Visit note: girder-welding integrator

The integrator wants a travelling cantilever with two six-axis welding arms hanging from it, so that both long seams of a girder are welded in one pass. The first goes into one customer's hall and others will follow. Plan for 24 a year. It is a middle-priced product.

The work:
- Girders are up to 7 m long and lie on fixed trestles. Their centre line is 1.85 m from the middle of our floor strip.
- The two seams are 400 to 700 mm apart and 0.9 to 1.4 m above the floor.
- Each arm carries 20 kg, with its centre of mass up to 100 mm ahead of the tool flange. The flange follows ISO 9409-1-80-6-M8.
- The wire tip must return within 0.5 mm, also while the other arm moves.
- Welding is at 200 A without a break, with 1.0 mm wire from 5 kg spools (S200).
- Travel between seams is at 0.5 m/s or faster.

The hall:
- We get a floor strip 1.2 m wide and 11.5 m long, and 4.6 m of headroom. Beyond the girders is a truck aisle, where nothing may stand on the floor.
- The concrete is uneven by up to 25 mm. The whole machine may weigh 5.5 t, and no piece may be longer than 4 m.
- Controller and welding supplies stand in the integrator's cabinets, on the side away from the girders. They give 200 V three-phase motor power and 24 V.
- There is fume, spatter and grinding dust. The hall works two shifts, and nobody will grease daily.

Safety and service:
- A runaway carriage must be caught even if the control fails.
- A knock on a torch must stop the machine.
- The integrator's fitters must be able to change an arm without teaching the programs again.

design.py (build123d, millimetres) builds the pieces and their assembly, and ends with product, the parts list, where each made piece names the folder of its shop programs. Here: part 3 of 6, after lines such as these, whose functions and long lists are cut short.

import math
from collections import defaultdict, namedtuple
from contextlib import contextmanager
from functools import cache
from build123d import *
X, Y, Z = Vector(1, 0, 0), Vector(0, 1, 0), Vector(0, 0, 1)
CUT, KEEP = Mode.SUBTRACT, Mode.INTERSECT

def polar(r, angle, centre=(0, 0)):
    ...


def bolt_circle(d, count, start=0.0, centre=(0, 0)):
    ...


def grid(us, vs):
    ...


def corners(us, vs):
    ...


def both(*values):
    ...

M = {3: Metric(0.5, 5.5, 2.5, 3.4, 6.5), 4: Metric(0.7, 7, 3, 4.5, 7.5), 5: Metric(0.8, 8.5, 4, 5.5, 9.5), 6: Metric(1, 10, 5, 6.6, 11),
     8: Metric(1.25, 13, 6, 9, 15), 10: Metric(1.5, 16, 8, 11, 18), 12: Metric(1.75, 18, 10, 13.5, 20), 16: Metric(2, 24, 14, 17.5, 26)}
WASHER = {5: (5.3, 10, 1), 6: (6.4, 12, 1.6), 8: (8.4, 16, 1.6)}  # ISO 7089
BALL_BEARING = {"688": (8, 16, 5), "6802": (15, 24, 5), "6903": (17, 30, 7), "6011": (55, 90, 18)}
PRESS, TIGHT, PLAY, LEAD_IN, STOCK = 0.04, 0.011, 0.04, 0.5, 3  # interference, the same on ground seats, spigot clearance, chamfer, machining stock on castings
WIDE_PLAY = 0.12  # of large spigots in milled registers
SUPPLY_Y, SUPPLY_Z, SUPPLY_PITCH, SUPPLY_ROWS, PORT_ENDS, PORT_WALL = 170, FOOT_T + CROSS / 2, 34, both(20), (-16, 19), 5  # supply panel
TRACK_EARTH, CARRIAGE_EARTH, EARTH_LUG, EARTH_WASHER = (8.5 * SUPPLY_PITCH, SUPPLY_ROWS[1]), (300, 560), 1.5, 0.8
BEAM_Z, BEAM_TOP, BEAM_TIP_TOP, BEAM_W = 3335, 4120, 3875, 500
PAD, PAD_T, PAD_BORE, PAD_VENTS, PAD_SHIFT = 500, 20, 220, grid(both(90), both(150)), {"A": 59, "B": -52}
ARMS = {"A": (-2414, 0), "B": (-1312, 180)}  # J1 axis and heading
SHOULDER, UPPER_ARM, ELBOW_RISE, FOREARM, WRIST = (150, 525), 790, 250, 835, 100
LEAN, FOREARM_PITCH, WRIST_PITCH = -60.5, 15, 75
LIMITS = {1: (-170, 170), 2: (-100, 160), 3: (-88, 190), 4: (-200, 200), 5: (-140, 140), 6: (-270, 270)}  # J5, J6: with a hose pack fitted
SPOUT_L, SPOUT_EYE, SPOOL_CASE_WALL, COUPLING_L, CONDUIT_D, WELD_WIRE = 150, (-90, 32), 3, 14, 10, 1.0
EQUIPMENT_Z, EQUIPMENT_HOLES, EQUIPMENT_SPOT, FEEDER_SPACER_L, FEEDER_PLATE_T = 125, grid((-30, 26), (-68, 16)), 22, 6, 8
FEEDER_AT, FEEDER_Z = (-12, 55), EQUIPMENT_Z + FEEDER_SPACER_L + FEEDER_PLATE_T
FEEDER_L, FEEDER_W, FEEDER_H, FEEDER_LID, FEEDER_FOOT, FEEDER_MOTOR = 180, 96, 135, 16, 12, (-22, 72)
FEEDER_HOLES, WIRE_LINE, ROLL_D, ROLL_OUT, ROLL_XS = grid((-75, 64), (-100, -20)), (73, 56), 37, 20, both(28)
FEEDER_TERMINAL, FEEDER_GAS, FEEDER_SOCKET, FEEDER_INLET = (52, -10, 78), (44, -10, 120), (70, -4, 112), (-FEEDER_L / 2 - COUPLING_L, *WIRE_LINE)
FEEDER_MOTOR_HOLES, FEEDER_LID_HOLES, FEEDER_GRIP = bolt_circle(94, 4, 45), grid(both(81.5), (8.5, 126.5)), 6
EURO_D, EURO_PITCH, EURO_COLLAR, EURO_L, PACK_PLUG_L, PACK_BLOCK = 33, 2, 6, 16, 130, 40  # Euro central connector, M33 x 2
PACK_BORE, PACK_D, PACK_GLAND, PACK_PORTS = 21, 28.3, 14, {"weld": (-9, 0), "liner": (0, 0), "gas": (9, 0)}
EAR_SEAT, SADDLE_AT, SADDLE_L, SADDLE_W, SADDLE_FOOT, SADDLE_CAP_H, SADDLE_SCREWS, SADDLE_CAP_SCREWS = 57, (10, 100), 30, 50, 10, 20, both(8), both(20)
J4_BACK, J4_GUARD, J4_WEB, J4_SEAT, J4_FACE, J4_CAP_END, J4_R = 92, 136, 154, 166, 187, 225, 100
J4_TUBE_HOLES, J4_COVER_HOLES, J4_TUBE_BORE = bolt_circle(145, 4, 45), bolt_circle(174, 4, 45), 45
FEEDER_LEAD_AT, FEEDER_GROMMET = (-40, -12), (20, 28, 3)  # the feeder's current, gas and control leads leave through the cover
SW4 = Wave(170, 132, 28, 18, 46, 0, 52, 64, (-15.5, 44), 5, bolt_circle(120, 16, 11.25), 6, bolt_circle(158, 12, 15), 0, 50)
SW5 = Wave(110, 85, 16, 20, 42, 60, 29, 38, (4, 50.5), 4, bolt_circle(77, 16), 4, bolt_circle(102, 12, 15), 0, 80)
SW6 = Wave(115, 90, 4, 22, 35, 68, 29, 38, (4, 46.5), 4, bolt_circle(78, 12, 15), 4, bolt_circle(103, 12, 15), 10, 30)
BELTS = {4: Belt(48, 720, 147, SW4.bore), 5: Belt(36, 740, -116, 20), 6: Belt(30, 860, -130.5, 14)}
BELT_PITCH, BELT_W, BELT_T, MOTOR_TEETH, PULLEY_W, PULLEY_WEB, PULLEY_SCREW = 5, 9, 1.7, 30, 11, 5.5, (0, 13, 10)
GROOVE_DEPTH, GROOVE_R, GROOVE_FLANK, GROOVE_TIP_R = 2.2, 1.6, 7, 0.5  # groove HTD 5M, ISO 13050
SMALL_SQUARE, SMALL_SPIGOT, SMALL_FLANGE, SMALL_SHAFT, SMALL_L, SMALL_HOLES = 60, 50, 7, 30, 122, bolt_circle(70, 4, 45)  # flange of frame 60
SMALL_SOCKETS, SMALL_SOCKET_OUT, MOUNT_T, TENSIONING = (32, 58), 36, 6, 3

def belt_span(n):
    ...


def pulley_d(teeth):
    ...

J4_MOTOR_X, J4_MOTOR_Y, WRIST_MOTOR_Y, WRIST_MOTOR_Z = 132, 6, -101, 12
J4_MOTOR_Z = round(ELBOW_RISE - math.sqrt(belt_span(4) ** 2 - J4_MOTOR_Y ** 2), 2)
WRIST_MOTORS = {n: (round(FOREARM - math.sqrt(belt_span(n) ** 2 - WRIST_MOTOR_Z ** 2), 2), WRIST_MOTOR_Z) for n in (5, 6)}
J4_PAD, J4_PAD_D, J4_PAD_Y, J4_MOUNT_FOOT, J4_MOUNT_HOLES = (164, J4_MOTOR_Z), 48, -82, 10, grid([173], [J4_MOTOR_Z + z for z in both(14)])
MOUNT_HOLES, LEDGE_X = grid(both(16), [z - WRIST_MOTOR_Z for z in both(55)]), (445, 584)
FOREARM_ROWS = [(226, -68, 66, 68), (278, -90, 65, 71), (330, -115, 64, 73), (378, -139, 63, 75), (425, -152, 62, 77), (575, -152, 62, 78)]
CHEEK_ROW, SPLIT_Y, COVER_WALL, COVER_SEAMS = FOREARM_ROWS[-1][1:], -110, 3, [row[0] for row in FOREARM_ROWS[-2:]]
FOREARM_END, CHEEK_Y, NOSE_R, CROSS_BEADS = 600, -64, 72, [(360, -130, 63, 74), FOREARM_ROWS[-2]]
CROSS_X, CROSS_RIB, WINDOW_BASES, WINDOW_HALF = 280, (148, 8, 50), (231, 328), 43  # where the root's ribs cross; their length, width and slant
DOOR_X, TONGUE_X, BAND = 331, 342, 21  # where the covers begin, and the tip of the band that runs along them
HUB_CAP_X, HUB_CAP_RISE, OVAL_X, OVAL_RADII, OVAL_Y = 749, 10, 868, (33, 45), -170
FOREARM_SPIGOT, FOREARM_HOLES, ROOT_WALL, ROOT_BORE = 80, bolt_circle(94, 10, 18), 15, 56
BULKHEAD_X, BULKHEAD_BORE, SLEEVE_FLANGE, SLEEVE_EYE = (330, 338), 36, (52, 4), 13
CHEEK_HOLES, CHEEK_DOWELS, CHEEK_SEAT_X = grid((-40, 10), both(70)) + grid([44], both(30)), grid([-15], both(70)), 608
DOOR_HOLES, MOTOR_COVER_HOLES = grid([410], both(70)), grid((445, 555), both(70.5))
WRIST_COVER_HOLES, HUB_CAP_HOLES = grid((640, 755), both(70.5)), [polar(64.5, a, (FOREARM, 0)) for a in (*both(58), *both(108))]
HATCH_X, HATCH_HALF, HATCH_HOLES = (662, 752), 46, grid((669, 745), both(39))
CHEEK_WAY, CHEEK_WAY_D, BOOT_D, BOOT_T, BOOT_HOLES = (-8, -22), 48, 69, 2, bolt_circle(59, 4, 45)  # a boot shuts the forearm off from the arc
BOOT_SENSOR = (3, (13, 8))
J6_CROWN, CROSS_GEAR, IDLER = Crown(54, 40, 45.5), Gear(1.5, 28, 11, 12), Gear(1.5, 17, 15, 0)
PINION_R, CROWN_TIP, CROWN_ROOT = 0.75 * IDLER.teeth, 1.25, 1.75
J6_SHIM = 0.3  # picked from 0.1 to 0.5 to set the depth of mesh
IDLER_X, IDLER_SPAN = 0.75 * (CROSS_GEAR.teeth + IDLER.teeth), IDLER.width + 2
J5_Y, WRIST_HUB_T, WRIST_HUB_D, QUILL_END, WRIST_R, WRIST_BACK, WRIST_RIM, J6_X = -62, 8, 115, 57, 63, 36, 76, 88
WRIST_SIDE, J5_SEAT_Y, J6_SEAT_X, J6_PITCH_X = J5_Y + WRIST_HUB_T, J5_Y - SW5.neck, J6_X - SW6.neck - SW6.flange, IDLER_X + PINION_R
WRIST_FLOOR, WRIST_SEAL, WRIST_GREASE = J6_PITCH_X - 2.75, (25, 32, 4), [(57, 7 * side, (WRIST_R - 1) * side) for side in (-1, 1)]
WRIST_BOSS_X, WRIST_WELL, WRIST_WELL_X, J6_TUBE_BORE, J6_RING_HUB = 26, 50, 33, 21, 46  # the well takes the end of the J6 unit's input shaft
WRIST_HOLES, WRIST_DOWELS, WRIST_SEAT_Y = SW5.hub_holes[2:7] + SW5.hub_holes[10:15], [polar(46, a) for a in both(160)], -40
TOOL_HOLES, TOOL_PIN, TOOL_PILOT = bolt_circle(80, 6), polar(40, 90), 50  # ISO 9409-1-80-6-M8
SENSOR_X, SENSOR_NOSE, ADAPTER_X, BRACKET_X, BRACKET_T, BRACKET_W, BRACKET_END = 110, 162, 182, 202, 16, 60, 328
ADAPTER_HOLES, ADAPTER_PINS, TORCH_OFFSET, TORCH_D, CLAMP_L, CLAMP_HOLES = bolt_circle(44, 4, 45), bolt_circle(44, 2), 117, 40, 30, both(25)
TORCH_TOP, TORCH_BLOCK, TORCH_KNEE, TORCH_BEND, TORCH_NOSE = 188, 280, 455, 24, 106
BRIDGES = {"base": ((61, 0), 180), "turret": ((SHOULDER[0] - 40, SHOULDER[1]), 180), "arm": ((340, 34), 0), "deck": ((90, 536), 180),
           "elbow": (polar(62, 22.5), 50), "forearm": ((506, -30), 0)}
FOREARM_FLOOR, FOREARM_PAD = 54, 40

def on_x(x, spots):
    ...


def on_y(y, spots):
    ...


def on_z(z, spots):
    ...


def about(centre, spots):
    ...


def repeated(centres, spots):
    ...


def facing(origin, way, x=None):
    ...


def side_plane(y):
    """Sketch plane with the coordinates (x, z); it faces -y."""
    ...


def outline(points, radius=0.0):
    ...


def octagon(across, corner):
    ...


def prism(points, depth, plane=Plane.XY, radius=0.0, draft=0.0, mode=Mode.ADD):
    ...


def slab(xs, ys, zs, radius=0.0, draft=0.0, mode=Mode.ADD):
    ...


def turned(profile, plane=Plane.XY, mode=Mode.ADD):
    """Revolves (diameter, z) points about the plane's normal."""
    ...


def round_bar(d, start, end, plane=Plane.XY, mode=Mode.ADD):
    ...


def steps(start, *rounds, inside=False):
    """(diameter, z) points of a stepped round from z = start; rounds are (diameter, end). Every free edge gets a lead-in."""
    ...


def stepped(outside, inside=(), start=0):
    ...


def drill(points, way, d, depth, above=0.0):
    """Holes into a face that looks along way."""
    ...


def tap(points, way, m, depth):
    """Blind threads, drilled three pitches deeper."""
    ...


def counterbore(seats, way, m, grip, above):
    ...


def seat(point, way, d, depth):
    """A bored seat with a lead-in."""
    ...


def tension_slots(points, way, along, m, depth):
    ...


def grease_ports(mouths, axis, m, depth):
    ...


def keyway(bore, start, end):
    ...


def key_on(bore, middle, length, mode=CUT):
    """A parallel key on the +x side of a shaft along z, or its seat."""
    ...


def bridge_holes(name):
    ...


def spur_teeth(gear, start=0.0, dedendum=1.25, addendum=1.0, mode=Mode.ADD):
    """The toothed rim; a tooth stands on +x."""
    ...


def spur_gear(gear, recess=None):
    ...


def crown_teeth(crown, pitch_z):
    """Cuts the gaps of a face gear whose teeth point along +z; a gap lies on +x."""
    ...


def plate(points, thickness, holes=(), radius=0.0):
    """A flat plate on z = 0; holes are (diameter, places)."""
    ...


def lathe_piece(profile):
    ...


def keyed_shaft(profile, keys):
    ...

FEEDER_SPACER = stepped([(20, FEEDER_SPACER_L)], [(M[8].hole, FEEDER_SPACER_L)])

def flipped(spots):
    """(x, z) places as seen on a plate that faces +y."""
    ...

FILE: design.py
def make_j4_rear_cover():
    with BuildPart() as cover:
        round_bar(194, 0, 3)
        slab(both(90), both(100), (0, 3), mode=KEEP)
        drill(on_z(3, J4_COVER_HOLES), Z, M[4].hole, 3)
        drill(on_z(3, flipped([FEEDER_LEAD_AT])), Z, FEEDER_GROMMET[1], 3)
    return cover.part


def make_j4_motor_mount():
    """In the elbow's frame."""
    face, foot, top = J4_MOTOR_X + MOUNT_T, J4_PAD_Y + J4_MOUNT_FOOT, J4_MOTOR_Y + SMALL_SQUARE / 2 + 1
    with BuildPart() as mount:
        prism([(J4_MOTOR_X, J4_PAD_Y), (186, J4_PAD_Y), (186, foot), (152, foot), (face, -26), (face, top), (J4_MOTOR_X, top)], SMALL_SQUARE, Plane.XY.offset(J4_MOTOR_Z - SMALL_SQUARE / 2))
        fillet([mount.edges().filter_by(Axis.Z).sort_by_distance((*corner, J4_MOTOR_Z))[0] for corner in ((152, foot), (face, -26))], 8.5)
        drill([Vector(J4_MOTOR_X, J4_MOTOR_Y, J4_MOTOR_Z)], -X, SMALL_SPIGOT + 0.4, MOUNT_T)
        drill(on_x(J4_MOTOR_X, about((J4_MOTOR_Y, J4_MOTOR_Z), SMALL_HOLES)), -X, 5, MOUNT_T)
        tension_slots(on_y(foot, J4_MOUNT_HOLES), Y, Z, 6, J4_MOUNT_FOOT)
    return mount.part


# ================================================================ arm: wire feeder and hose pack

def make_feeder_spacer():
    return lathe_piece(FEEDER_SPACER)


def make_feeder_plate():
    return plate(about(FEEDER_AT, corners((-FEEDER_L / 2, 75), (-140, 60))), FEEDER_PLATE_T, [(M[8].hole, EQUIPMENT_HOLES), (6, about(FEEDER_AT, FEEDER_HOLES))], 10)


def feeder_outline(inset=0):
    return corners(both(FEEDER_L / 2 - inset), (inset, FEEDER_H - inset))


def feed_rolls():
    """Two pairs of grooved rolls."""
    (y, z), deck, half = WIRE_LINE, WIRE_LINE[0] - ROLL_OUT, FEEDER_L / 2 - 2
    for centre in on_y(deck, about((0, z), grid(ROLL_XS, both(ROLL_D / 2)))):
        turned(stepped([(12, 3), (ROLL_D - 1, ROLL_OUT - 6), (ROLL_D - 0.2, ROLL_OUT + 6), (16, ROLL_OUT + 13)]), facing(centre, Y))
        turned([(ROLL_D - 2 * WELD_WIRE, ROLL_OUT), *((ROLL_D, ROLL_OUT + w) for w in both(WELD_WIRE / 2))], facing(centre, Y), CUT)
    for xs in ((-half, ROLL_XS[0] - 20), both(8), (ROLL_XS[1] + 20, half)):  # wire guides
        slab(xs, (deck, y + 6), (z - 6, z + 6))
    for x in ROLL_XS:  # pressure arms and their adjusters
        slab((x - 24, x + 24), (deck, y + 12), (z + ROLL_D + 3, z + ROLL_D + 13), 3)
        turned(stepped([(8, 16), (20, 34)], start=10), Plane((x, y, z + ROLL_D)))

def make_wire_feeder():
    """The housing stands on z = 0, with its motor's seat at y = 0 and its rolls toward +y; the wire comes in at -x."""
    half, line, deck = FEEDER_L / 2, facing((0, *WIRE_LINE), X), WIRE_LINE[0] - ROLL_OUT
    with BuildPart() as feeder:
        prism(feeder_outline(), -FEEDER_W, Plane.XZ, 12)
        prism(feeder_outline(5), FEEDER_W - deck, side_plane(FEEDER_W), 26, mode=CUT)
        feed_rolls()
        drill(on_y(FEEDER_W, FEEDER_LID_HOLES), Y, 4, 12)
        drill(on_y(0, about(FEEDER_MOTOR, FEEDER_MOTOR_HOLES)), -Y, 5, 12)
        for x in sorted({x for x, _ in FEEDER_HOLES}):  # insulating feet
            slab((x - 11, x + 11), (-120, 10), (0, FEEDER_FOOT), 6)
        drill(on_z(FEEDER_FOOT, FEEDER_HOLES), Z, M[6].hole, FEEDER_FOOT)
        turned(stepped([(16, -half - 5), (22, -half + 1)], start=FEEDER_INLET[0]), line)
        turned(stepped([(44, half + EURO_COLLAR), (EURO_D, half + EURO_COLLAR + EURO_L)], start=half - 1), line)
        for xs in ((-FEEDER_L, ROLL_XS[0] - 20), both(8), (ROLL_XS[1] + 20, FEEDER_L)):
            round_bar(2, *xs, line, CUT)
        for port, d in ((FEEDER_TERMINAL, 28), (FEEDER_GAS, 12), (FEEDER_SOCKET, 16)):
            round_bar(d, 0, 12, facing(port, Y))
        drill([Vector(FEEDER_GAS)], -Y, 4, 16)
    return feeder.part


def make_feeder_motor():
    with BuildPart() as motor:
        turned(stepped([(106, FEEDER_GRIP), (80, 122), (62, 145)]))
        drill(on_z(FEEDER_GRIP, FEEDER_MOTOR_HOLES), Z, M[5].hole, FEEDER_GRIP)
    return motor.part


def make_feeder_lid():
    with BuildPart() as lid:
        prism(feeder_outline(), -FEEDER_LID, side_plane(FEEDER_W), 12)
        fillet(lid.edges().group_by(Axis.Y)[-1], 6)
        prism(feeder_outline(3), 3 - FEEDER_LID, side_plane(FEEDER_W), 28, mode=CUT)
        counterbore(on_y(FEEDER_W + FEEDER_GRIP, FEEDER_LID_HOLES), Y, 4, FEEDER_GRIP, FEEDER_LID)
    return lid.part


def make_hose_pack_plug():
    """Its nut draws current, gas and liner onto the feeder's socket at once; the gland at its tail grips the corrugated hose."""
    gland = PACK_PLUG_L - PACK_GLAND
    with BuildPart() as plug:
        turned([*steps(0, (52, 28)), (46, 28), (46, gland - 10), (38, PACK_PLUG_L), (PACK_D, PACK_PLUG_L), (PACK_D, gland), (40, gland - 12), (40, PACK_BLOCK), (0, PACK_BLOCK),
                (0, EURO_L), (EURO_D, EURO_L), (EURO_D, 0)])
        drill(on_z(28, bolt_circle(55, 12)), Z, 7, 28)
    return plug.part


def saddle_half(height):
    """The halves grip the corrugated hose, which lies along z; what runs inside it slides and turns freely."""
    slab(both(SADDLE_W / 2), (0, height), both(SADDLE_L / 2))
    round_bar(PACK_D, *both(SADDLE_L / 2), mode=CUT)


def make_hose_saddle():
    height = SADDLE_AT[1] - EAR_SEAT
    with BuildPart() as saddle:
        saddle_half(height)
        for side in (-1, 1):
            prism([(side * SADDLE_W / 2, 18), (side * SADDLE_W / 2, height), (side * 12, height)], SADDLE_L, Plane.XY.offset(-SADDLE_L / 2), mode=CUT)
        counterbore(on_y(height - SADDLE_FOOT, grid([0], SADDLE_SCREWS)), -Y, 5, SADDLE_FOOT, height)
        tap(on_y(0, grid(SADDLE_CAP_SCREWS, [0])), -Y, 4, 12)
    return saddle.part


def make_hose_saddle_cap():
    with BuildPart() as cap:
        saddle_half(SADDLE_CAP_H)
        drill(on_y(SADDLE_CAP_H, grid(SADDLE_CAP_SCREWS, [0])), Y, M[4].hole, SADDLE_CAP_H)
    return cap.part


# ================================================================ arm: strain wave units, belts and motors of J4 to J6

def hub_outline(sw, gap=0.0):
    """The rollers run in the vee."""
    d, middle = sw.hub - WIDE_PLAY + 2 * gap, sw.neck + sw.flange / 2
    return [(d, middle - 3), (d - 6, middle), (d, middle + 3), (d, sw.neck + sw.flange - 4 + gap)]


def wave_hub(sw):
    rim, mouth = hub_outline(sw), sw.recess or sw.shaft + 6
    with BuildPart() as hub:
        turned([(rim[0][0] - 2 * LEAD_IN, 0), (rim[0][0], LEAD_IN), *rim, *steps(0, (mouth, 3.5), (sw.shaft + 0.1, rim[-1][1] - 6.05), (sw.shaft + 14.1, rim[-1][1]), inside=True)[::-1]])
        drill(on_z(0, sw.hub_holes), -Z, sw.hub_m, 10)
    return hub.part


def wave_flange(sw):
    rim, back = hub_outline(sw, 0.05), sw.neck + sw.flange
    with BuildPart() as flange:
        turned(stepped([(sw.outside - WIDE_PLAY, back), *[(sw.hub - 2, sw.length)] * (sw.length > back)], [(sw.shaft + 0.1, sw.length)], sw.neck))
        turned([(0, 0), (rim[0][0], 0), *rim, (0, rim[-1][1])], mode=CUT)
        drill(on_z(back, sw.flange_holes), Z, M[sw.flange_m].hole, sw.flange)
        if sw.sunk:
            drill(on_z(sw.neck, sw.flange_holes), -Z, M[sw.flange_m].sink, sw.sunk)
    return flange.part


def shaft_end(sw):
    """The end of the hollow input shaft that stands out, and the way it looks."""
    return (sw.shaft_span[0], -1) if sw.shaft_span[0] < 0 else (sw.shaft_span[1], 1)


def shaft_holes(sw):
    return bolt_circle((sw.shaft + sw.bore) / 2, 6)


def wave_input(sw):
    (end, way), cam = shaft_end(sw), hub_outline(sw)[-1][1]
    with BuildPart() as shaft:
        turned(stepped([(sw.shaft - PLAY, cam - 6), (sw.shaft + 14, cam), (sw.shaft - PLAY, sw.shaft_span[1])], [(sw.bore, sw.shaft_span[1])], sw.shaft_span[0]))
        drill(on_z(end, shaft_holes(sw)), Z * way, 3, 7)
    return shaft.part


def pulley_section(teeth):
    """A groove lies on +x."""
    rim = pulley_d(teeth) / 2
    root = polar(GROOVE_R, 90 + GROOVE_FLANK, (rim - GROOVE_DEPTH + GROOVE_R, 0))
    mouth = polar(GROOVE_DEPTH, GROOVE_FLANK, root)
    with BuildSketch() as groove:
        with BuildLine():
            ThreePointArc(root, (rim - GROOVE_DEPTH, 0), (root[0], -root[1]))
            Polyline((root[0], -root[1]), (mouth[0], -mouth[1]), mouth, root)
        make_face()
    with BuildSketch() as section:
        Circle(rim)
        with PolarLocations(0, teeth):
            add(groove.sketch, mode=CUT)
        fillet([v for v in section.vertices() if math.hypot(v.X, v.Y) > rim - 0.01], GROOVE_TIP_R)
    return section.sketch


def pulley_grooves(teeth, start):
    with BuildSketch(Plane.XY.offset(start)) as grooves:
        Circle(pulley_d(teeth) / 2 + 1)
        add(pulley_section(teeth), mode=CUT)
    extrude(grooves.sketch, PULLEY_W, mode=CUT)


def pulley_blank(n, sw):
    """Its web lies on the shaft's end, z = 0."""
    return [(pulley_d(BELTS[n].teeth), z) for z in (-2, PULLEY_W - 2)] + steps(-2, (sw.shaft, 0), (BELTS[n].bore, PULLEY_WEB), ((sw.shaft + sw.bore) / 2 + 7, PULLEY_W - 2), inside=True)[::-1]


def driven_pulley(n, sw):
    with BuildPart() as pulley:
        turned(pulley_blank(n, sw))
        pulley_grooves(BELTS[n].teeth, -2)
        drill(on_z(PULLEY_WEB, shaft_holes(sw)), Z, M[3].hole, PULLEY_WEB)
    return pulley.part


def make_j4_pulley():
    return driven_pulley(4, SW4)


def make_j5_pulley():
    return driven_pulley(5, SW5)


def make_flanged_pulley():
    """The belt's middle is z = 0."""
    edge, d = PULLEY_W / 2, pulley_d(MOTOR_TEETH)
    with BuildPart() as pulley:
        turned([(d + 5, -edge - 1), (d + 5, -edge), (d, -edge), (d, edge), (d + 5, edge), (d + 5, edge + 1), (2 * PULLEY_SCREW[1], edge + 1), (2 * PULLEY_SCREW[1], edge + 8),
                *steps(-edge - 1, (14, edge + 8), inside=True)[::-1]])
        pulley_grooves(MOTOR_TEETH, -edge)
        keyway(14, -edge - 1, edge + 8)
        drill([Vector(PULLEY_SCREW)], Y, 4, 8)
    return pulley.part


def make_belt(n):
    """From the driven pulley at the origin to the motor's toward +x; drawn without its teeth"""
    span, large, small = belt_span(n), pulley_d(BELTS[n].teeth) / 2, pulley_d(MOTOR_TEETH) / 2
    angle = math.degrees(math.acos((large - small) / span))
    with BuildPart() as belt:
        with BuildSketch() as loop:
            for out, mode in ((BELT_T, Mode.ADD), (0.01, CUT)):
                near, far = ([polar(r + out, side * angle, (x, 0)) for side in (1, -1)] for r, x in ((large, 0), (small, span)))
                with BuildLine():
                    ThreePointArc(near[0], (-large - out, 0), near[1])
                    Line(near[1], far[1])
                    ThreePointArc(far[1], (span + small + out, 0), far[0])
                    Line(far[0], near[0])
                make_face(mode=mode)
        extrude(loop.sketch, BELT_W / 2, both=True)
    return belt.part


def make_wrist_motor_case():
    """Frame 60 with brake and encoder; the shaft points to -z, the sockets to +x."""
    with BuildPart() as case:
        prism(octagon(SMALL_SQUARE, 3), SMALL_FLANGE)
        turned(stepped([(SMALL_SPIGOT - PLAY, 1)], start=-3))
        prism(octagon(SMALL_SQUARE, 18), SMALL_L)
        for z in SMALL_SOCKETS:
            slab((0, SMALL_SOCKET_OUT), both(10), (z - 7, z + 7))
        turned([(0, -3), (15.1, -3), (15.1, 11.95), (30.1, 11.95), (30.1, 70.05), (0, 70.05)], mode=CUT)
        drill(on_z(SMALL_FLANGE, SMALL_HOLES), Z, M[5].hole, SMALL_FLANGE)
    return case.part


def make_wrist_motor_shaft():
    with BuildPart() as shaft:
        turned(stepped([(14 - PLAY, -4), (15, 12), (30, 70)], start=-SMALL_SHAFT))
        key_on(14, -19, 20, Mode.ADD)
    return shaft.part


# ================================================================ arm: forearm and cheek

def forearm_section(x, far, near, half, inset=0.0):
    """A crowned band on each side, four slanted flanks, a flat top and bottom."""
    far, near, half, band = far + inset, near - inset, half - inset, BAND - inset / 4
    with BuildSketch(Plane.YZ.offset(x)) as section:
        with BuildLine():
            ThreePointArc((near - 1, -band), (near, 0), (near - 1, band))
            Polyline((near - 1, band), (near - 30 + inset / 2, half), (far + 30 - inset / 2, half), (far + 1, band))
            ThreePointArc((far + 1, band), (far, 0), (far + 1, -band))
            Polyline((far + 1, -band), (far + 30 - inset / 2, -half), (near - 30 + inset / 2, -half), (near - 1, -band))
        make_face()
        fillet([v for v in section.vertices() if abs(v.Y) > half - 0.01], 18 - inset)
    return section.sketch


def forearm_run(inset=0.0, mode=Mode.ADD):
    """The far side swells in one curve from the root to the first seam."""
    return loft([forearm_section(*row, inset) for row in FOREARM_ROWS[:-1]], mode=mode)


def forearm_body(inset=0.0, mode=Mode.ADD):
    return loft([forearm_section(*row, inset) for row in (*FOREARM_ROWS[-2:], (FOREARM_END + STOCK, *CHEEK_ROW))], ruled=True, mode=mode)


FOREARM_ROOT = J4_CAP_END - 5
ROOT_ROWS = [(J4_CAP_END + ROOT_WALL, -62, FOREARM_FLOOR, 56), (BULKHEAD_X[0], -103, FOREARM_FLOOR, 61)]
ROOM_ROWS = [(BULKHEAD_X[1], -104, FOREARM_FLOOR, 61), (345, -104, FOREARM_FLOOR, 61), (348, -115, FOREARM_FLOOR, 61), (378, -129, FOREARM_FLOOR, 62), (425, -150, FOREARM_FLOOR, 64),
             (570, -150, FOREARM_FLOOR, 64), (576, -150, 34, 64), (FOREARM_END + 10, -150, 34, 64)]


@cache
def forearm_skin():
    with BuildPart() as skin:
        forearm_run()
        forearm_body()
        with BuildSketch(side_plane(-30), mode=Mode.PRIVATE) as ribs:  # crossed ribs on the far side
            with Locations((CROSS_X, 0)):
                for slant in both(CROSS_RIB[2]):
                    Rectangle(*CROSS_RIB[:2], rotation=slant)
        add(extrude(ribs.sketch, 100, mode=Mode.PRIVATE) & forearm_run(-3, Mode.PRIVATE))
        slab((200, 700), (-200, SPLIT_Y - STOCK), both(100), mode=CUT)
        round_bar(116, FOREARM_ROOT - STOCK, FOREARM_ROWS[0][0], Plane.YZ)
        for z in both(BAND):  # beads along the band on the near side
            prism([(230, 55), (230, 67), (425, 63), (596, 63), (596, 55)], 6, Plane.XY.offset(z - 3))
        for x, *row in CROSS_BEADS:
            add(extrude(forearm_section(x - 2, *row, -1.5), 4, mode=Mode.PRIVATE) & slab((0, FOREARM_END), (0, 100), both(100), mode=Mode.PRIVATE))
    return skin.part


def room_section(x, far, near, half, inset=0.0):
    far, near, half = far + inset, near - inset, half - inset
    return Plane.YZ.offset(x) * outline([(near, -22), (near, 22), (near - 20, half), (far + 20, half), (far, 22), (far, -22), (far + 20, -half), (near - 20, -half)], 8)


@cache
def forearm_room():
    with BuildPart() as room:
        for rows in (ROOT_ROWS, ROOM_ROWS):
            loft([room_section(*row) for row in rows], ruled=True)
        round_bar(ROOT_BORE, FOREARM_ROOT - 10, J4_CAP_END + ROOT_WALL, Plane.YZ)
        round_bar(BULKHEAD_BORE, *BULKHEAD_X, Plane.YZ)
        prism(about(BRIDGES["forearm"][0], corners((-4, 30), (-24, 12))), -16, side_plane(FOREARM_PAD), 5, mode=CUT)  # pad for the tie bridge
        for zs in ((48, 70), (-70, -48)):  # ledges for the motor mounts
            prism(corners(LEDGE_X, zs), -17, side_plane(WRIST_MOTOR_Y - STOCK), 4, mode=CUT)
        for base, tip in zip(WINDOW_BASES, both(2)):  # two windows between the crossed ribs
            prism([(base, -WINDOW_HALF), (CROSS_X + tip, 0), (base, WINDOW_HALF)], 70, side_plane(-54), 3)
    return room.part


def make_forearm():
    with BuildPart() as forearm:
        add(forearm_skin())
        add(forearm_room(), mode=CUT)
        slab((FOREARM_ROOT, FOREARM_END), (SPLIT_Y, 100), both(100), mode=KEEP)
        turned(corners((FOREARM_SPIGOT - WIDE_PLAY, 130), (FOREARM_ROOT, J4_CAP_END)), Plane.YZ, CUT)
        slab((LEDGE_X[0] - 1, LEDGE_X[1] + 1), (SPLIT_Y, WRIST_MOTOR_Y), both(63.5), mode=CUT)
        drill(on_x(J4_CAP_END, FOREARM_HOLES), -X, 6, ROOT_WALL)
        tap(on_x(FOREARM_END, CHEEK_HOLES), X, 6, 14)
        drill(on_x(FOREARM_END, CHEEK_DOWELS), X, 5.1, 9)
        tap(on_y(SPLIT_Y, DOOR_HOLES + MOTOR_COVER_HOLES), -Y, 4, 12)
        drill(on_y(WRIST_MOTOR_Y, repeated(WRIST_MOTORS.values(), MOUNT_HOLES)), -Y, 5, 14)
        tap(on_y(FOREARM_PAD, bridge_holes("forearm")), -Y, 4, 8)
    return forearm.part


def make_cable_sleeve():
    """The harness turns in its rounded eye. It is bedded in sealant on the bulkhead."""
    (start, back), (flange, thickness), spigot = BULKHEAD_X, SLEEVE_FLANGE, BULKHEAD_BORE - 2
    with BuildPart() as sleeve:
        turned([(SLEEVE_EYE, start), (spigot - 1, start), (spigot, start + LEAD_IN), (spigot, back), (flange, back), (flange, back + thickness), (SLEEVE_EYE, back + thickness)], Plane.YZ)
        fillet([edge for edge in sleeve.edges().filter_by(GeomType.CIRCLE) if edge.radius < SLEEVE_EYE / 2 + 0.1], 5)
    return sleeve.part


def cover_posts(spots, skin):
    """Screw posts inside a forearm cover."""
    for post in on_y(SPLIT_Y, spots):
        add(round_bar(13, 0, 45, facing(post, -Y), Mode.PRIVATE) & skin)
    counterbore(on_y(SPLIT_Y - 6, spots), -Y, 4, 6, 45)


def forearm_cover(body, start, end, holes):
    with BuildPart() as cover:
        body()
        body(COVER_WALL, CUT)
        slab((start, end), (-200, SPLIT_Y), both(100), mode=KEEP)
        cover_posts(holes, body(1, Mode.PRIVATE))
    return cover.part


def make_harness_door():
    end = COVER_SEAMS[0] - 0.5
    with BuildPart() as door:
        prism([(TONGUE_X, 0), (end, 2 - BAND), (end, BAND - 2)], 60, side_plane(SPLIT_Y))  # the band runs out in a raised tongue
        forearm_run(-2, KEEP)
        forearm_run(1.5, CUT)
        add(forearm_cover(forearm_run, DOOR_X, end, DOOR_HOLES))
    return door.part


def make_motor_cover():
    """A lip reaches under the wrist cover, and keeps dust off the belts."""
    end = COVER_SEAMS[1] - 0.5
    with BuildPart() as cover:
        for start, inset in ((end - 5, COVER_WALL - 1), (end, COVER_WALL + 0.4)):
            extrude(forearm_section(start, *CHEEK_ROW, inset), 5)
        extrude(forearm_section(end - 5, *CHEEK_ROW, COVER_WALL + 1.9), 10, mode=CUT)
        slab((end - 5, end + 5), (-200, SPLIT_Y - 1), both(100), mode=KEEP)
        add(forearm_cover(forearm_body, COVER_SEAMS[0], end, MOTOR_COVER_HOLES))
    return cover.part


def cheek_outline(start, inset=0.0):
    """Seen along the J5 axis."""
    half, knee, tangent = CHEEK_ROW[2] + 1 - inset, 745, polar(NOSE_R - inset, 85.5, (FOREARM, 0))
    with BuildSketch() as sketch:
        with BuildLine():
            Polyline(tangent, (knee, half), (start, half), (start, -half), (knee, -half), (tangent[0], -tangent[1]))
            ThreePointArc((tangent[0], -tangent[1]), (FOREARM + NOSE_R - inset, 0), tangent)
        make_face()
    return sketch.sketch


def cheek_body(start, inset=0.0):
    """The forearm's section, run on to the round nose, whose far side falls away."""
    with BuildPart() as body:
        extrude(forearm_section(start, *CHEEK_ROW, inset), 400)
        extrude(side_plane(100) * cheek_outline(start - 1, inset), 300, mode=KEEP)
        prism([(830, CHEEK_ROW[0] - 1 + inset), (915, -132 + inset), (915, -170), (830, -170)], 200, Plane.XY.offset(-100), mode=CUT)
    return body.part


def hub_cap_field(inset=0.0):
    """All that lies ahead of the cap's seam, which crosses the band and runs out over the flanks at 45 degrees."""
    flank = [(HUB_CAP_X + inset, BAND - 0.4 * inset), (HUB_CAP_X + 100 + inset, BAND + 100 - 0.4 * inset), (1000, 100)]
    with BuildSketch(side_plane(SPLIT_Y), mode=Mode.PRIVATE) as plan:
        add(outline([*flipped(flank), *flank[::-1]]))
        fillet(plan.vertices().group_by(Axis.X)[0], 45 - inset)
    return extrude(plan.sketch, 100, mode=Mode.PRIVATE)


def make_wrist_cover():
    start = COVER_SEAMS[1]
    with BuildPart() as cover:
        add(cheek_body(start))
        add(cheek_body(start - 1, COVER_WALL), mode=CUT)
        slab((500, 1000), (-200, SPLIT_Y), both(100), mode=KEEP)
        add(hub_cap_field(-0.5), mode=CUT)
        cover_posts(WRIST_COVER_HOLES, cheek_body(start, 1))
    return cover.part


def make_hub_cap():
    """The round cap over the pulleys on the J5 axis stands proud of the wrist cover, and keeps its facets; a flat oval stands on its falling side."""
    raised = lambda inset: Pos(0, -HUB_CAP_RISE) * cheek_body(COVER_SEAMS[1], inset)
    with BuildPart() as cap:
        for inset, mode in ((0, Mode.ADD), (COVER_WALL, CUT)):
            add(raised(inset) & hub_cap_field(inset), mode=mode)
            with BuildSketch(side_plane(OVAL_Y + inset)) as oval:
                with Locations((OVAL_X, 0)):
                    Ellipse(*(radius - inset for radius in OVAL_RADII))
            extrude(oval.sketch, -34 - 2 * inset, mode=mode)
        chamfer(cap.edges().group_by(Axis.Y)[0], 2)
        add(cheek_body(COVER_SEAMS[1], COVER_WALL) - hub_cap_field(2 * COVER_WALL), mode=CUT)  # way for the belts
        cover_posts(HUB_CAP_HOLES, raised(1))
    return cap.part


def make_wrist_motor_mount():
    """Its window lets a finger reach the plugs."""
    with BuildPart() as mount:
        add(plate(corners(both(31), [z - WRIST_MOTOR_Z for z in both(62.5)]), MOUNT_T, [(SMALL_SPIGOT + 0.4, [(0, 0)]), (5, SMALL_HOLES)], 3))
        slab(both(23), (-58, -33), (0, MOUNT_T), 5, mode=CUT)
        tension_slots(on_z(MOUNT_T, MOUNT_HOLES), Z, X, 5, MOUNT_T)
    return mount.part


@cache
def cheek_skin():
    with BuildPart() as skin:
        add(cheek_body(FOREARM_END - STOCK))
        slab((500, 1000), (-200, SPLIT_Y - STOCK), both(100), mode=CUT)
        prism([(610, 80), (613, 40), (632, -36), (655, CHEEK_Y + STOCK), (950, CHEEK_Y + STOCK), (950, 80)], 200, Plane.XY.offset(-100), mode=CUT)
        for side in (-1, 1):  # bevels beside the hatch
            prism([(CHEEK_Y + 4, 52 * side), (CHEEK_Y - 8, 82 * side), (CHEEK_Y + 4, 82 * side)], 108, Plane.YZ.offset(657), mode=CUT)
    return skin.part


@cache
def cheek_room():
    with BuildPart() as room:
        prism(corners((614, 762), both(63)), 50, side_plane(-74), 10)
        prism(corners((676, 738), both(30)), 30, side_plane(CHEEK_Y + 14), 8)
        turned([(0, CHEEK_Y + 14), (82, CHEEK_Y + 14), (82, J5_SEAT_Y - STOCK), (104, J5_SEAT_Y - STOCK), (104, -124), (0, -124)], facing((FOREARM, 0, 0), Y))
        turned([(0, FOREARM_END - 14), (CHEEK_WAY_D, FOREARM_END - 14), (CHEEK_WAY_D, 614), (70, 645), (0, 645)], facing((0, *CHEEK_WAY), X))  # cable way
    return room.part


def make_cheek():
    axis = lambda y, spots=((0, 0),): on_y(y, about((FOREARM, 0), spots))
    with BuildPart() as cheek:
        add(cheek_skin())
        add(cheek_room(), mode=CUT)
        slab((FOREARM_END, 950), (SPLIT_Y, 100), both(100), mode=KEEP)
        slab((656, 950), (CHEEK_Y, 0), both(100), mode=CUT)
        seat(*axis(SPLIT_Y), -Y, SW5.outside, J5_SEAT_Y - SPLIT_Y)
        drill(axis(CHEEK_Y), Y, SW5.hub + 3, SW5.neck)
        drill(axis(CHEEK_Y, SW5.flange_holes), Y, 4, SW5.neck)
        prism(corners((HATCH_X[0] - 0.5, HATCH_X[1] + 0.5), both(HATCH_HALF + 0.5)), 3, side_plane(CHEEK_Y), 6.5, mode=CUT)
        drill(on_y(CHEEK_Y - 3, HATCH_HOLES), Y, 4, 7)
        tap(on_y(SPLIT_Y, WRIST_COVER_HOLES + HUB_CAP_HOLES), -Y, 4, 12)
        drill(on_x(FOREARM_END, CHEEK_DOWELS), -X, 5, 9)
        counterbore(on_x(CHEEK_SEAT_X, CHEEK_HOLES), X, 6, 10, 45)
        tap(on_x(FOREARM_END, about(CHEEK_WAY, BOOT_HOLES)), -X, 3, 8)
    return cheek.part


def boot_disc(*ways):
    with BuildPart() as disc:
        round_bar(BOOT_D, 0, BOOT_T)
        for d, centre in (*ways, *((M[3].hole, hole) for hole in BOOT_HOLES)):
            drill(on_z(BOOT_T, [centre]), Z, d, BOOT_T)
    return disc.part


def make_cable_boot():
    """A membrane in which the shock sensor's lead turns and slides."""
    return boot_disc(BOOT_SENSOR)


def make_boot_ring():
    return boot_disc((CHEEK_WAY_D, (0, 0)))


def make_cheek_hatch():
    return plate(corners(HATCH_X, both(HATCH_HALF)), 2, [(M[4].hole, HATCH_HOLES)], 6)


# ================================================================ arm: wrist. The pieces on the J5 axis count z from the wrist housing's side face

WRIST_HUB = stepped([(WRIST_HUB_D, WRIST_HUB_T), (SW5.recess - PLAY, WRIST_HUB_T + 3), (SW5.bore - 1, QUILL_END)], [(24, 5), (21, QUILL_END - 5), (24, QUILL_END)])
CROSS_PULLEY = WRIST_SIDE - BELTS[6].plane
CROSS_SHAFT = (stepped([(12 + TIGHT, -1), (15 + TIGHT, 5), (18, QUILL_END - 5), (15 + TIGHT, CROSS_PULLEY - 6.5), (14 - PLAY, CROSS_PULLEY + 13)], start=-12),
               [(12, -6.5, 10), (14, CROSS_PULLEY + 3, 14)])
J6_RING_X = J6_X - SW6.shaft_span[1] - J6_SHIM
J6_RING_PITCH = J6_RING_X - J6_PITCH_X
J6_RING_WEB, J6_RING_FLOOR, J6_RING_BACK = 4, J6_RING_PITCH - CROWN_ROOT - 0.5, J6_RING_PITCH - 5.8
J6_RING = [(2 * J6_CROWN.outer, J6_RING_BACK), *((d, J6_RING_PITCH + CROWN_TIP) for d in (2 * J6_CROWN.outer, J6_RING_HUB)), *steps(0, (J6_RING_HUB, J6_RING_WEB))[2:],
           *steps(J6_RING_BACK, (SW6.shaft, 0), (WRIST_SEAL[0] + 2, J6_RING_WEB), inside=True)[::-1]]
IDLER_JOURNAL = 8.005  # k5
IDLER_BLANK = stepped([(IDLER_JOURNAL, -IDLER_SPAN), (10.4, 1 - IDLER_SPAN), (IDLER.module * (IDLER.teeth + 2), -1), (10.4, 0), (IDLER_JOURNAL, 5)], start=-5 - IDLER_SPAN)
TOOL_FLANGE = stepped([(SW6.recess - PLAY, 0), (100, WRIST - J6_X)], [(WRIST_SEAL[0], 4), (J6_TUBE_BORE, 6), (TOOL_PILOT, WRIST - J6_X)], -3)
J6_TUBE_L = J6_X + 4 - WRIST_BOSS_X + 1
J6_TUBE = [(J6_TUBE_BORE + 1, 0), (WRIST_SEAL[0] - 1.6, 0), (WRIST_SEAL[0] + PRESS, 3), (WRIST_SEAL[0] + PRESS, J6_TUBE_L - 1), (WRIST_SEAL[0] - 1, J6_TUBE_L),
           (J6_TUBE_BORE, J6_TUBE_L), (J6_TUBE_BORE, 2)]  # a cone of 15 degrees leads it into the seal
SENSOR_FLANGE = stepped([(TOOL_PILOT - PLAY, 0), (102, SENSOR_X - WRIST)], [(44, SENSOR_X - WRIST)], -4)
ADAPTER = [(34, 0), (72, 0), (72, 6), (58, BRACKET_X - ADAPTER_X), (34, BRACKET_X - ADAPTER_X), (33, BRACKET_X - ADAPTER_X - LEAD_IN), (33, LEAD_IN)]


def make_wrist_hub():
    """Lid of the wrist's gear room; its quill carries the J6 cross shaft through the J5 unit."""
    with BuildPart() as hub:
        turned(WRIST_HUB)
        drill(on_z(0, WRIST_HOLES), -Z, M[4].hole, WRIST_HUB_T)
        drill(on_z(0, WRIST_DOWELS), -Z, 3, 6)
        seat((IDLER_X, 0, 0), -Z, 16, 5)
        drill([Vector(IDLER_X, 0, 0)], -Z, 13, 6)
    return hub.part


def make_j6_cross_shaft():
    return keyed_shaft(*CROSS_SHAFT)


def make_j6_cross_gear():
    return spur_gear(CROSS_GEAR)


def make_j6_idler():
    with BuildPart() as idler:
        turned(stepped([(IDLER_JOURNAL, -IDLER_SPAN), (10.4, 0), (IDLER_JOURNAL, 5)], start=-5 - IDLER_SPAN))
        spur_teeth(IDLER, 1 - IDLER_SPAN)
    return idler.part


def make_j6_ring_gear():
    with BuildPart() as ring:
        turned(J6_RING)
        turned(corners((J6_RING_HUB + 6, 2 * J6_CROWN.inner), (J6_RING_FLOOR, 0)), mode=CUT)
        crown_teeth(J6_CROWN, J6_RING_PITCH)
        drill(on_z(0, shaft_holes(SW6)), -Z, M[3].hole, J6_RING_WEB)
    return ring.part


def make_j6_gear_shim():
    with BuildPart() as shim:
        turned(corners((SW6.bore - 2, SW6.shaft - 0.3), (0, J6_SHIM)))
        with BuildSketch() as notches:
            with PolarLocations(SW6.shaft / 2, len(shaft_holes(SW6))):
                SlotCenterToCenter((SW6.shaft - SW6.bore) / 2, M[3].hole)
        extrude(notches.sketch, J6_SHIM, mode=CUT)
    return shim.part


def make_j6_cable_tube():
    """Turns with the tool, and keeps the sensor's lead off the J6 unit's input shaft."""
    return lathe_piece(J6_TUBE)


@cache
def wrist_skin():
    with BuildPart() as skin:
        turned([(0, WRIST_BACK), (2 * WRIST_R - 28, WRIST_BACK), (2 * WRIST_R - 8, WRIST_BACK + 6), (2 * WRIST_R, WRIST_BACK + 16), (2 * WRIST_R, WRIST_RIM + STOCK), (0, WRIST_RIM + STOCK)], Plane.YZ)
        turned([(0, WRIST_SIDE - STOCK), (WRIST_HUB_D, WRIST_SIDE - STOCK), (WRIST_HUB_D, -42), (WRIST_HUB_D - 8, -38), (0, -35)], facing((0, 0, 0), Y))
        turned([(0, -45), (42, -45), (42, -33), (30, -27), (0, -27)], facing((IDLER_X, 0, 0), Y))  # idler boss
        turned([(0, WRIST_BOSS_X), (WRIST_WELL + 4, WRIST_BOSS_X), (WRIST_WELL + 18, WRIST_BACK), (0, WRIST_BACK)], Plane.YZ)
        prism(about((SADDLE_AT[0], 0), corners(both(SADDLE_L / 2 + 2), both(14))), 8, side_plane(EAR_SEAT + STOCK), 4)  # pad for the hose saddle
        with BuildPart() as ear:  # shields the sensor's lead
            prism(corners((-52, 54), both(22)), 12, side_plane(56), 14)
            fillet(ear.edges().group_by(Axis.Y)[0] + ear.edges().group_by(Axis.Y)[-1], 3)
    return skin.part


@cache
def wrist_room():
    with BuildPart() as room:
        turned([(0, 10), (J6_TUBE_BORE, 10), (J6_TUBE_BORE, WRIST_WELL_X + STOCK), *((WRIST_WELL - 2 * STOCK, x + STOCK) for x in (WRIST_WELL_X, WRIST_FLOOR)),
                (88, WRIST_FLOOR + STOCK), (88, WRIST_RIM + 12), (0, WRIST_RIM + 12)], Plane.YZ)
    return room.part


def make_wrist_housing():
    side = lambda spots=((0, 0),): on_y(WRIST_SIDE, spots)
    with BuildPart() as housing:
        add(wrist_skin())
        add(wrist_room(), mode=CUT)
        slab((-100, WRIST_RIM), (J5_Y, 100), both(100), mode=KEEP)
        drill(side(), -Y, WRIST_HUB_D + 2, 0, WRIST_HUB_T)
        seat((WRIST_RIM, 0, 0), X, SW6.outside, WRIST_RIM - J6_SEAT_X)
        round_bar(94, WRIST_FLOOR, J6_SEAT_X, Plane.YZ, CUT)
        round_bar(WRIST_WELL, WRIST_WELL_X, WRIST_FLOOR, Plane.YZ, CUT)
        round_bar(WRIST_SEAL[0] + 2, WRIST_BOSS_X, WRIST_WELL_X, Plane.YZ, CUT)
        seat((WRIST_WELL_X, 0, 0), X, *WRIST_SEAL[1:])
        slab([SADDLE_AT[0] + x for x in both(20)], (EAR_SEAT, EAR_SEAT + STOCK), both(20), mode=CUT)
        drill(on_y(EAR_SEAT, about((SADDLE_AT[0], 0), grid(SADDLE_SCREWS, [0]))), Y, 5, 14)
        tap(on_x(J6_SEAT_X, SW6.flange_holes), X, 4, 10)
        drill(side(), -Y, 49, 14)
        for d, depth in ((31, IDLER_SPAN), (16, IDLER_SPAN + 5), (13, IDLER_SPAN + 6)):
            drill(side([(IDLER_X, 0)]), -Y, d, depth)
        drill(side(WRIST_DOWELS), -Y, 3.1, 7)
        counterbore(on_y(WRIST_SEAT_Y, WRIST_HOLES), Y, 4, 15, WRIST_WELL / 2 - WRIST_SEAT_Y)
        grease_ports(WRIST_GREASE, Z, 6, 18)
    return housing.part


def make_tool_flange():
    with BuildPart() as flange:
        turned(TOOL_FLANGE)
        counterbore(on_z(7.5, SW6.hub_holes), Z, 4, 7.5, 5)
        drill(on_z(0, [*TOOL_HOLES, TOOL_PIN]), -Z, 8, WRIST - J6_X)
    return flange.part


def make_sensor_flange():
    with BuildPart() as flange:
        turned(SENSOR_FLANGE)
        drill(on_z(0, TOOL_HOLES), -Z, M[8].hole, SENSOR_X - WRIST)
        drill(on_z(0, [TOOL_PIN]), -Z, 8, SENSOR_X - WRIST)
    return flange.part


def make_shock_sensor():
    nose, length = SENSOR_NOSE - SENSOR_X, ADAPTER_X - SENSOR_X
    with BuildPart() as sensor:
        turned(stepped([(44 - PLAY, 0), (104, 16), (110, 36), (104, nose), (92, length)], start=-3))
        counterbore(on_z(10, TOOL_HOLES), Z, 8, 10, length)
        drill(on_z(0, [TOOL_PIN]), -Z, 8 + PLAY, 8)
        drill(on_z(length, ADAPTER_HOLES), Z, 5, 12)
        drill(on_z(length, ADAPTER_PINS), Z, 5 + PLAY, 9)
    return sensor.part


def make_torch_adapter():
    with BuildPart() as adapter:
        turned(ADAPTER)
        drill(on_z(0, ADAPTER_HOLES), -Z, M[5].hole, BRACKET_X - ADAPTER_X)
        drill(on_z(0, ADAPTER_PINS), -Z, 5, BRACKET_X - ADAPTER_X)
    return adapter.part


LEG_Z, CLAMP_GAP, TORCH_PIN = -76, 1, Vector(BRACKET_END - CLAMP_L / 2, 0, TORCH_D / 2 - TORCH_OFFSET)

def make_torch_bracket():
    """In the wrist's frame; the saddle at its end is half of the torch's clamp."""
    back, saddle, clamp = LEG_Z - BRACKET_T, CLAMP_GAP - TORCH_OFFSET, BRACKET_END - CLAMP_L
    with BuildPart() as bracket:
        prism([(BRACKET_X, 38), (BRACKET_X + BRACKET_T, 38), (BRACKET_X + BRACKET_T, LEG_Z), (BRACKET_END, LEG_Z), (BRACKET_END, saddle), (clamp, saddle), (clamp, back), (BRACKET_X, back)],
              BRACKET_W, side_plane(BRACKET_W / 2))
        for (x, z), r in (((BRACKET_X + BRACKET_T, LEG_Z), 6.5), ((clamp, back), 6.5), ((BRACKET_X, back), 14)):
            fillet(bracket.edges().filter_by(Axis.Y).sort_by_distance((x, 0, z))[0], r)
        round_bar(TORCH_D, clamp - 1, BRACKET_END, facing((0, 0, -TORCH_OFFSET), X), CUT)
        drill(on_x(BRACKET_X, ADAPTER_PINS), -X, 5, BRACKET_T)
        drill([TORCH_PIN], -Z, 4, 8, 1)
        counterbore(on_x(BRACKET_X + 10.5, ADAPTER_HOLES), X, 5, BRACKET_T, 6)
        tap(on_z(saddle, grid([clamp + CLAMP_L / 2], CLAMP_HOLES)), -Z, 5, 14)
    return bracket.part


def make_torch_clamp():
    with BuildPart() as clamp:
        prism([(-30, CLAMP_GAP), (30, CLAMP_GAP), (30, 12), (20, 12), (20, 19), (11, 27), (-11, 27), (-20, 19), (-20, 12), (-30, 12)], CLAMP_L)
        round_bar(TORCH_D, 0, CLAMP_L, mode=CUT)
        drill(on_y(12, grid(CLAMP_HOLES, [CLAMP_L / 2])), Y, M[5].hole, 12)
    return clamp.part


def nozzle_plane():
    """Where the swan neck ends; the torch's axis is z, and it bends toward +x."""
    return Plane(Pos(70, 0, TORCH_KNEE) * Rot(0, TORCH_BEND, 0) * Pos(-70, 0, 0))


def make_torch_body():
    """The hose pack comes in through the gland in its rear, and ends on the block inside the shells."""
    with BuildPart() as body:
        turned(stepped([(48, TORCH_TOP + 5), (34, TORCH_TOP + 14), (47, BRACKET_END - CLAMP_L - 6), (TORCH_D, BRACKET_END + 2), (28, 336)], start=TORCH_TOP))
        for y in both(23):  # seams of its shells
            slab(both(0.6), (y - 0.8, y + 0.8), (TORCH_TOP + 14, 272), mode=CUT)
        turned(corners((45, 48), (272, 274)), mode=CUT)
        turned([(0, TORCH_TOP), (PACK_D + 3, TORCH_TOP), (PACK_D, TORCH_TOP + 2), (PACK_D, TORCH_TOP + PACK_GLAND + 1), (40, TORCH_TOP + PACK_GLAND + 7), (40, TORCH_BLOCK), (0, TORCH_BLOCK)], mode=CUT)
        for way in (-Y, Y):  # sunk screws of the shells
            drill([way * 23.5 + Vector(6, 0, 240)], way, 6, 2.5)
        drill([Vector(TORCH_D / 2, 0, TORCH_PIN.X)], X, 4 + PLAY, 4)
    return body.part


def make_torch_nut():
    return lathe_piece(stepped([(39, 360), (34, 376), (24, 391)], start=336))


def make_torch_neck():
    with BuildPart() as neck:
        round_bar(17, 391, TORCH_KNEE)
        revolve(neck.faces().sort_by(Axis.Z)[-1], Axis((70, 0, TORCH_KNEE), Y), TORCH_BEND)
        round_bar(17, 0, 8, nozzle_plane())
        round_bar(20, TORCH_KNEE - 5, TORCH_KNEE - 1)
    return neck.part


def make_torch_nozzle():
    """Gas nozzle round the contact tip and the wire's end."""
    return lathe_piece([(0, 8), (27, 8), (27, 34), (22, 36), (22, 52), (25, 54), (25, 70), (19, 96), (15, 96), (17, 70), (8, 70), (7, 94), (WELD_WIRE, 94), (WELD_WIRE, TORCH_NOSE), (0, TORCH_NOSE)])


# ================================================================ standard parts

def make_screw(m, length):
    with BuildPart() as screw:
        turned([(0, -length), (0.8 * m, -length), (m, 0.1 * m - length), (m, 0), (M[m].head, 0), (M[m].head, 0.9 * m), (M[m].head - 0.2 * m, m), (0, m)])
        prism(bolt_circle(M[m].key / math.cos(math.pi / 6), 6), 0.55 * m, Plane.XY.offset(0.45 * m), mode=CUT)
    return screw.part


def make_button_screw():
    with BuildPart() as screw:
        turned([(0, -8), (4, -8), (4, 0), (7.6, 0), (7.6, 0.4), (6.2, 1.5), (3.4, 2.2), (0, 2.2)])
        prism(bolt_circle(2.9, 6), 1.3, Plane.XY.offset(0.9), mode=CUT)
    return screw.part


def make_set_screw(m, length):
    with BuildPart() as screw:
        turned([(0, -length), (m - 1, -length), (m, 0.5 - length), (m, 0), (0, 0)])
        prism(bolt_circle(m / 2 / math.cos(math.pi / 6), 6), -0.4 * length, mode=CUT)
    return screw.part


def make_washer(m):
    return lathe_piece(corners(WASHER[m][:2], (0, WASHER[m][2])))


def make_nut(d, across, height):
    with BuildPart() as nut:
        prism(bolt_circle(across / math.cos(math.pi / 6), 6), height)
        round_bar(d, 0, height, mode=CUT)
    return nut.part


def make_earth_lock_washer():
    return lathe_piece(corners((8.4, 15), (0, EARTH_WASHER)))


def make_grommet(bore, hole, wall):
    return lathe_piece([(bore, -wall - 2), (hole + 2, -wall - 2), (hole + 2, -wall), (hole, -wall), (hole, 0), (hole + 4, 0), (hole + 4, 2), (bore, 2)])


def make_dowel(d, length):
    return lathe_piece(stepped([(d, length)]))


def make_key(bore, length):
    with BuildPart() as key:
        key_on(bore, 0, length, Mode.ADD)
    return key.part


def ball_circle(size):
    """Radius of the ball track, and of a ball."""
    bore, outside, _ = BALL_BEARING[size]
    return (bore + outside) / 4, 0.14 * (outside - bore)


def make_bearing_ring(size, inner):
    (bore, outside, width), (track, ball) = BALL_BEARING[size], ball_circle(size)
    with BuildPart() as ring:
        turned(corners((bore, 2 * track - ball) if inner else (2 * track + ball, outside - 0.02), (0, width)))
        with Locations((0, 0, width / 2)):
            Torus(track, ball + 0.03, mode=CUT)
    return ring.part


def make_ball_cage(size):
    middle, (track, ball) = BALL_BEARING[size][2] / 2, ball_circle(size)
    with BuildPart() as cage:
        turned(corners((2 * track - ball / 2, 2 * track + ball / 2), (middle - ball / 3, middle + ball / 3)))
        with Locations((0, 0, middle)), PolarLocations(track, 9):
            Sphere(ball)
    return cage.part


def make_oil_seal(bore, outside, width):
    """As fitted: the free rim is larger and the free lip smaller"""
    rib = width / 4
    return lathe_piece([(bore, 0), (outside, 0), (outside, width), (outside - 1.5 * rib, width), (outside - 1.5 * rib, rib), (bore + 2 * rib, rib), (bore + 2 * rib, width - rib), (bore, width - rib)])


def make_o_ring(bore, cord):
    with BuildPart() as ring:
        Torus((bore + cord) / 2, cord / 2)
    return ring.part


def make_insert():
    return lathe_piece(corners((4, 5), (-8, 0)))


# ================================================================ where every copy stands, and in which order it comes

class Build:
    """The copies with their places, bodies and joins, the order of assembly, and the joints. Places and ways are given in the frame of the link in hand."""

    def __init__(self):
        self.places, self.bodies = defaultdict(list), defaultdict(list)
        self.joins, self.order, self.joints, self.couples, self.drives = [], [], [], [], []
        self.harnesses, self.marks, self.prepared = [], {}, []
        self.on("track", Location())

    def on(self, body, frame):
        self.body, self.frame = body, frame

    def last(self, piece):
        return f"{piece}-{len(self.places[piece])}"

    def place(self, copy):
        piece, number = copy.rsplit("-", 1)
        return self.places[piece][int(number) - 1]

    def copy(self, piece, place, body=None):
        self.places[piece].append(self.frame * Location(place))
        self.bodies[body or self.body].append(self.last(piece))
        return self.last(piece)

    def step(self, names, way, travel):
        self.order.append({"put": names, "from": heading(self.frame, way), "travel": travel} if way is not None and self.order else {"put": names})

    def then(self, *moves):
        """The last step's way in has more legs, from its place outward."""
        step = self.order.pop()
        self.order.append({"put": step["put"], "path": [[v * step["travel"] for v in step["from"]], *([v * move.length for v in heading(self.frame, move)] for move in moves)]})

    def put(self, piece, places=Location(), way=None, travel=60, body=None, **joins):
        """joins: the kind of join, and the copy or copies that it goes to."""
        names = [self.copy(piece, place, body) for place in (places if isinstance(places, list) else [places])]
        self.step(names, way, travel)
        self.joins += [[name, other, kind] for kind, others in joins.items() for other in ([others] if isinstance(others, str) else others) for name in names]
        return names if isinstance(places, list) else names[0]

    def unit(self, parts, way=None, travel=60):
        """The parts of one bought unit, each as (piece, place, body)."""
        names = [self.copy(*part) for part in parts]
        self.step(names, way, travel)
        return names

    def screws(self, m, length, seats, way):
        return self.put(f"Screw M{m}x{length}", [facing(p, way) for p in seats], way, length + 2)

    def dowels(self, d, length, ends, way, into):
        """ends: where their inner ends lie."""
        return self.put(f"Dowel {d}x{length}", [facing(p, way) for p in ends], way, 2 * length, press=into)

    def set_screws(self, m, length, tops, way):
        return self.put(f"Set screw M{m}x{length}", [facing(p, way) for p in tops], way, length + 2)

    def screws_from_sides(self, m, length, seats, way, sides, rise=60):
        """Screws beside a wall: each is brought in from the side that it lies on."""
        for side in sides:
            self.screws(m, length, [p for p in seats if max(sides, key=p.dot) is side], way)
            self.then(way * rise, side * 600)

    def bearing(self, size, place, turns_with, way, travel=30):
        """Gives the inner and the outer ring."""
        return self.unit([(f"Bearing {size} {part}", place, body) for part, body in (("inner ring", turns_with), ("outer ring", None), ("ball cage", None))], way, travel)[:2]

    def seated(self, rings, shaft, housing):
        """A ball bearing is pressed on its shaft, and bonded in its bore with retaining compound."""
        self.joins += [[rings[0], shaft, "press"], [rings[1], housing, "glue"]]

    def o_ring(self, size, floor, way, travel=20, body=None):
        """It is squeezed by a fifth."""
        self.put("O-ring {}x{}".format(*size), floor * up(0.4 * size[1]), way, travel, body)

    @contextmanager
    def aside(self, name, way, travel):
        outer, frame, self.order = self.order, self.frame, []
        yield
        self.order = [*outer, {"group": name, "steps": self.order}, {"put": [f"@{name}"], "from": heading(frame, way), "travel": travel}]

    @contextmanager
    def beforehand(self, name):
        """A group that is built before all else, and with which the group in hand begins."""
        yield
        self.prepared.append({"group": name, "steps": self.order})
        self.order = [{"put": [f"@{name}"]}]

    def hinge(self, name, on, moves, at, axis, **more):
        self.joints.append({"name": name, "type": "hinge", "on": on, "moves": moves, "at": spot(self.frame, at), "axis": heading(self.frame, axis), **more})

    def geared(self, name, at, axis, driver, ratio, between, **more):
        """A wheel or shaft that turns in the link in hand, and follows the joint driver."""
        self.hinge(name, self.body, name, at, axis)
        self.couples.append({"follows": name, "drive": driver, "ratio": round(ratio, 5), "between": between, **more})

    def axis(self, arm, n, on, moves, at, way, pose, motor, rated, peak, speed, **more):
        self.hinge(f"J{n} {arm}", f"{on} {arm}" if n > 1 else on, f"{moves} {arm}", at, way, range=[limit - pose for limit in LIMITS[n]])
        self.drives.append({"joint": f"J{n} {arm}", "by": motor, "rated": rated, "peak": peak, "speed": speed, "brake": True, **more})


def spot(frame, point):
    return [round(v, 3) for v in (frame * Pos(Vector(point))).position]


def heading(frame, way):
    return [round(v, 6) for v in ((frame * Pos(Vector(way))).position - frame.position).normalized()]


def at(origin, way, x=None, turn=0.0):
    return Location(facing(origin, way, x)) * Rot(0, 0, turn)


def up(z):
    return Pos(0, 0, z)


def mesh_angle(angle, bearing, first, second):
    """How far the second wheel is turned to mesh with the first, which is turned by angle and sees it toward bearing."""
    return bearing + 180 + 180 / second.teeth - (angle - bearing) * first.teeth / second.teeth


Links = namedtuple("Links", "base upper elbow forearm wrist")


def links(arm):
    x, turn = ARMS[arm]
    base = Pos(x, 0, BEAM_Z - PAD_T) * Rot(0, 0, turn) * Rot(180, 0, 0)
    upper = base * Pos(SHOULDER[0], 0, SHOULDER[1]) * Rot(0, LEAN - 90, 0)
    elbow = upper * Pos(UPPER_ARM, 0, 0) * Rot(0, 90 - LEAN - FOREARM_PITCH, 0)
    forearm = elbow * up(ELBOW_RISE)
    return Links(base, upper, elbow, forearm, forearm * Pos(FOREARM, 0, 0) * Rot(0, -WRIST_PITCH, 0))


def bulkheads(b, owner, ports):
    for name, centre in ports.items():
        b.marks[owner, name] = b.put("Bulkhead " + {"weld": "stud", "gas": "union"}.get(name.split()[0], "coupler"), Pos(*centre), -Z, 25)
    b.put("Coupler nut", on_z(PORT_WALL, ports.values()), Z, 25)


def earth_stud(b, name, centre, z):
    """The lug lies between the screw's head and a serrated washer, which bites through the paint."""
    b.put("Earth lock washer", Pos(*centre, z), Z, 10)
    b.marks[name], = b.screws(8, 16, on_z(z + EARTH_WASHER + EARTH_LUG, [centre]), Z)
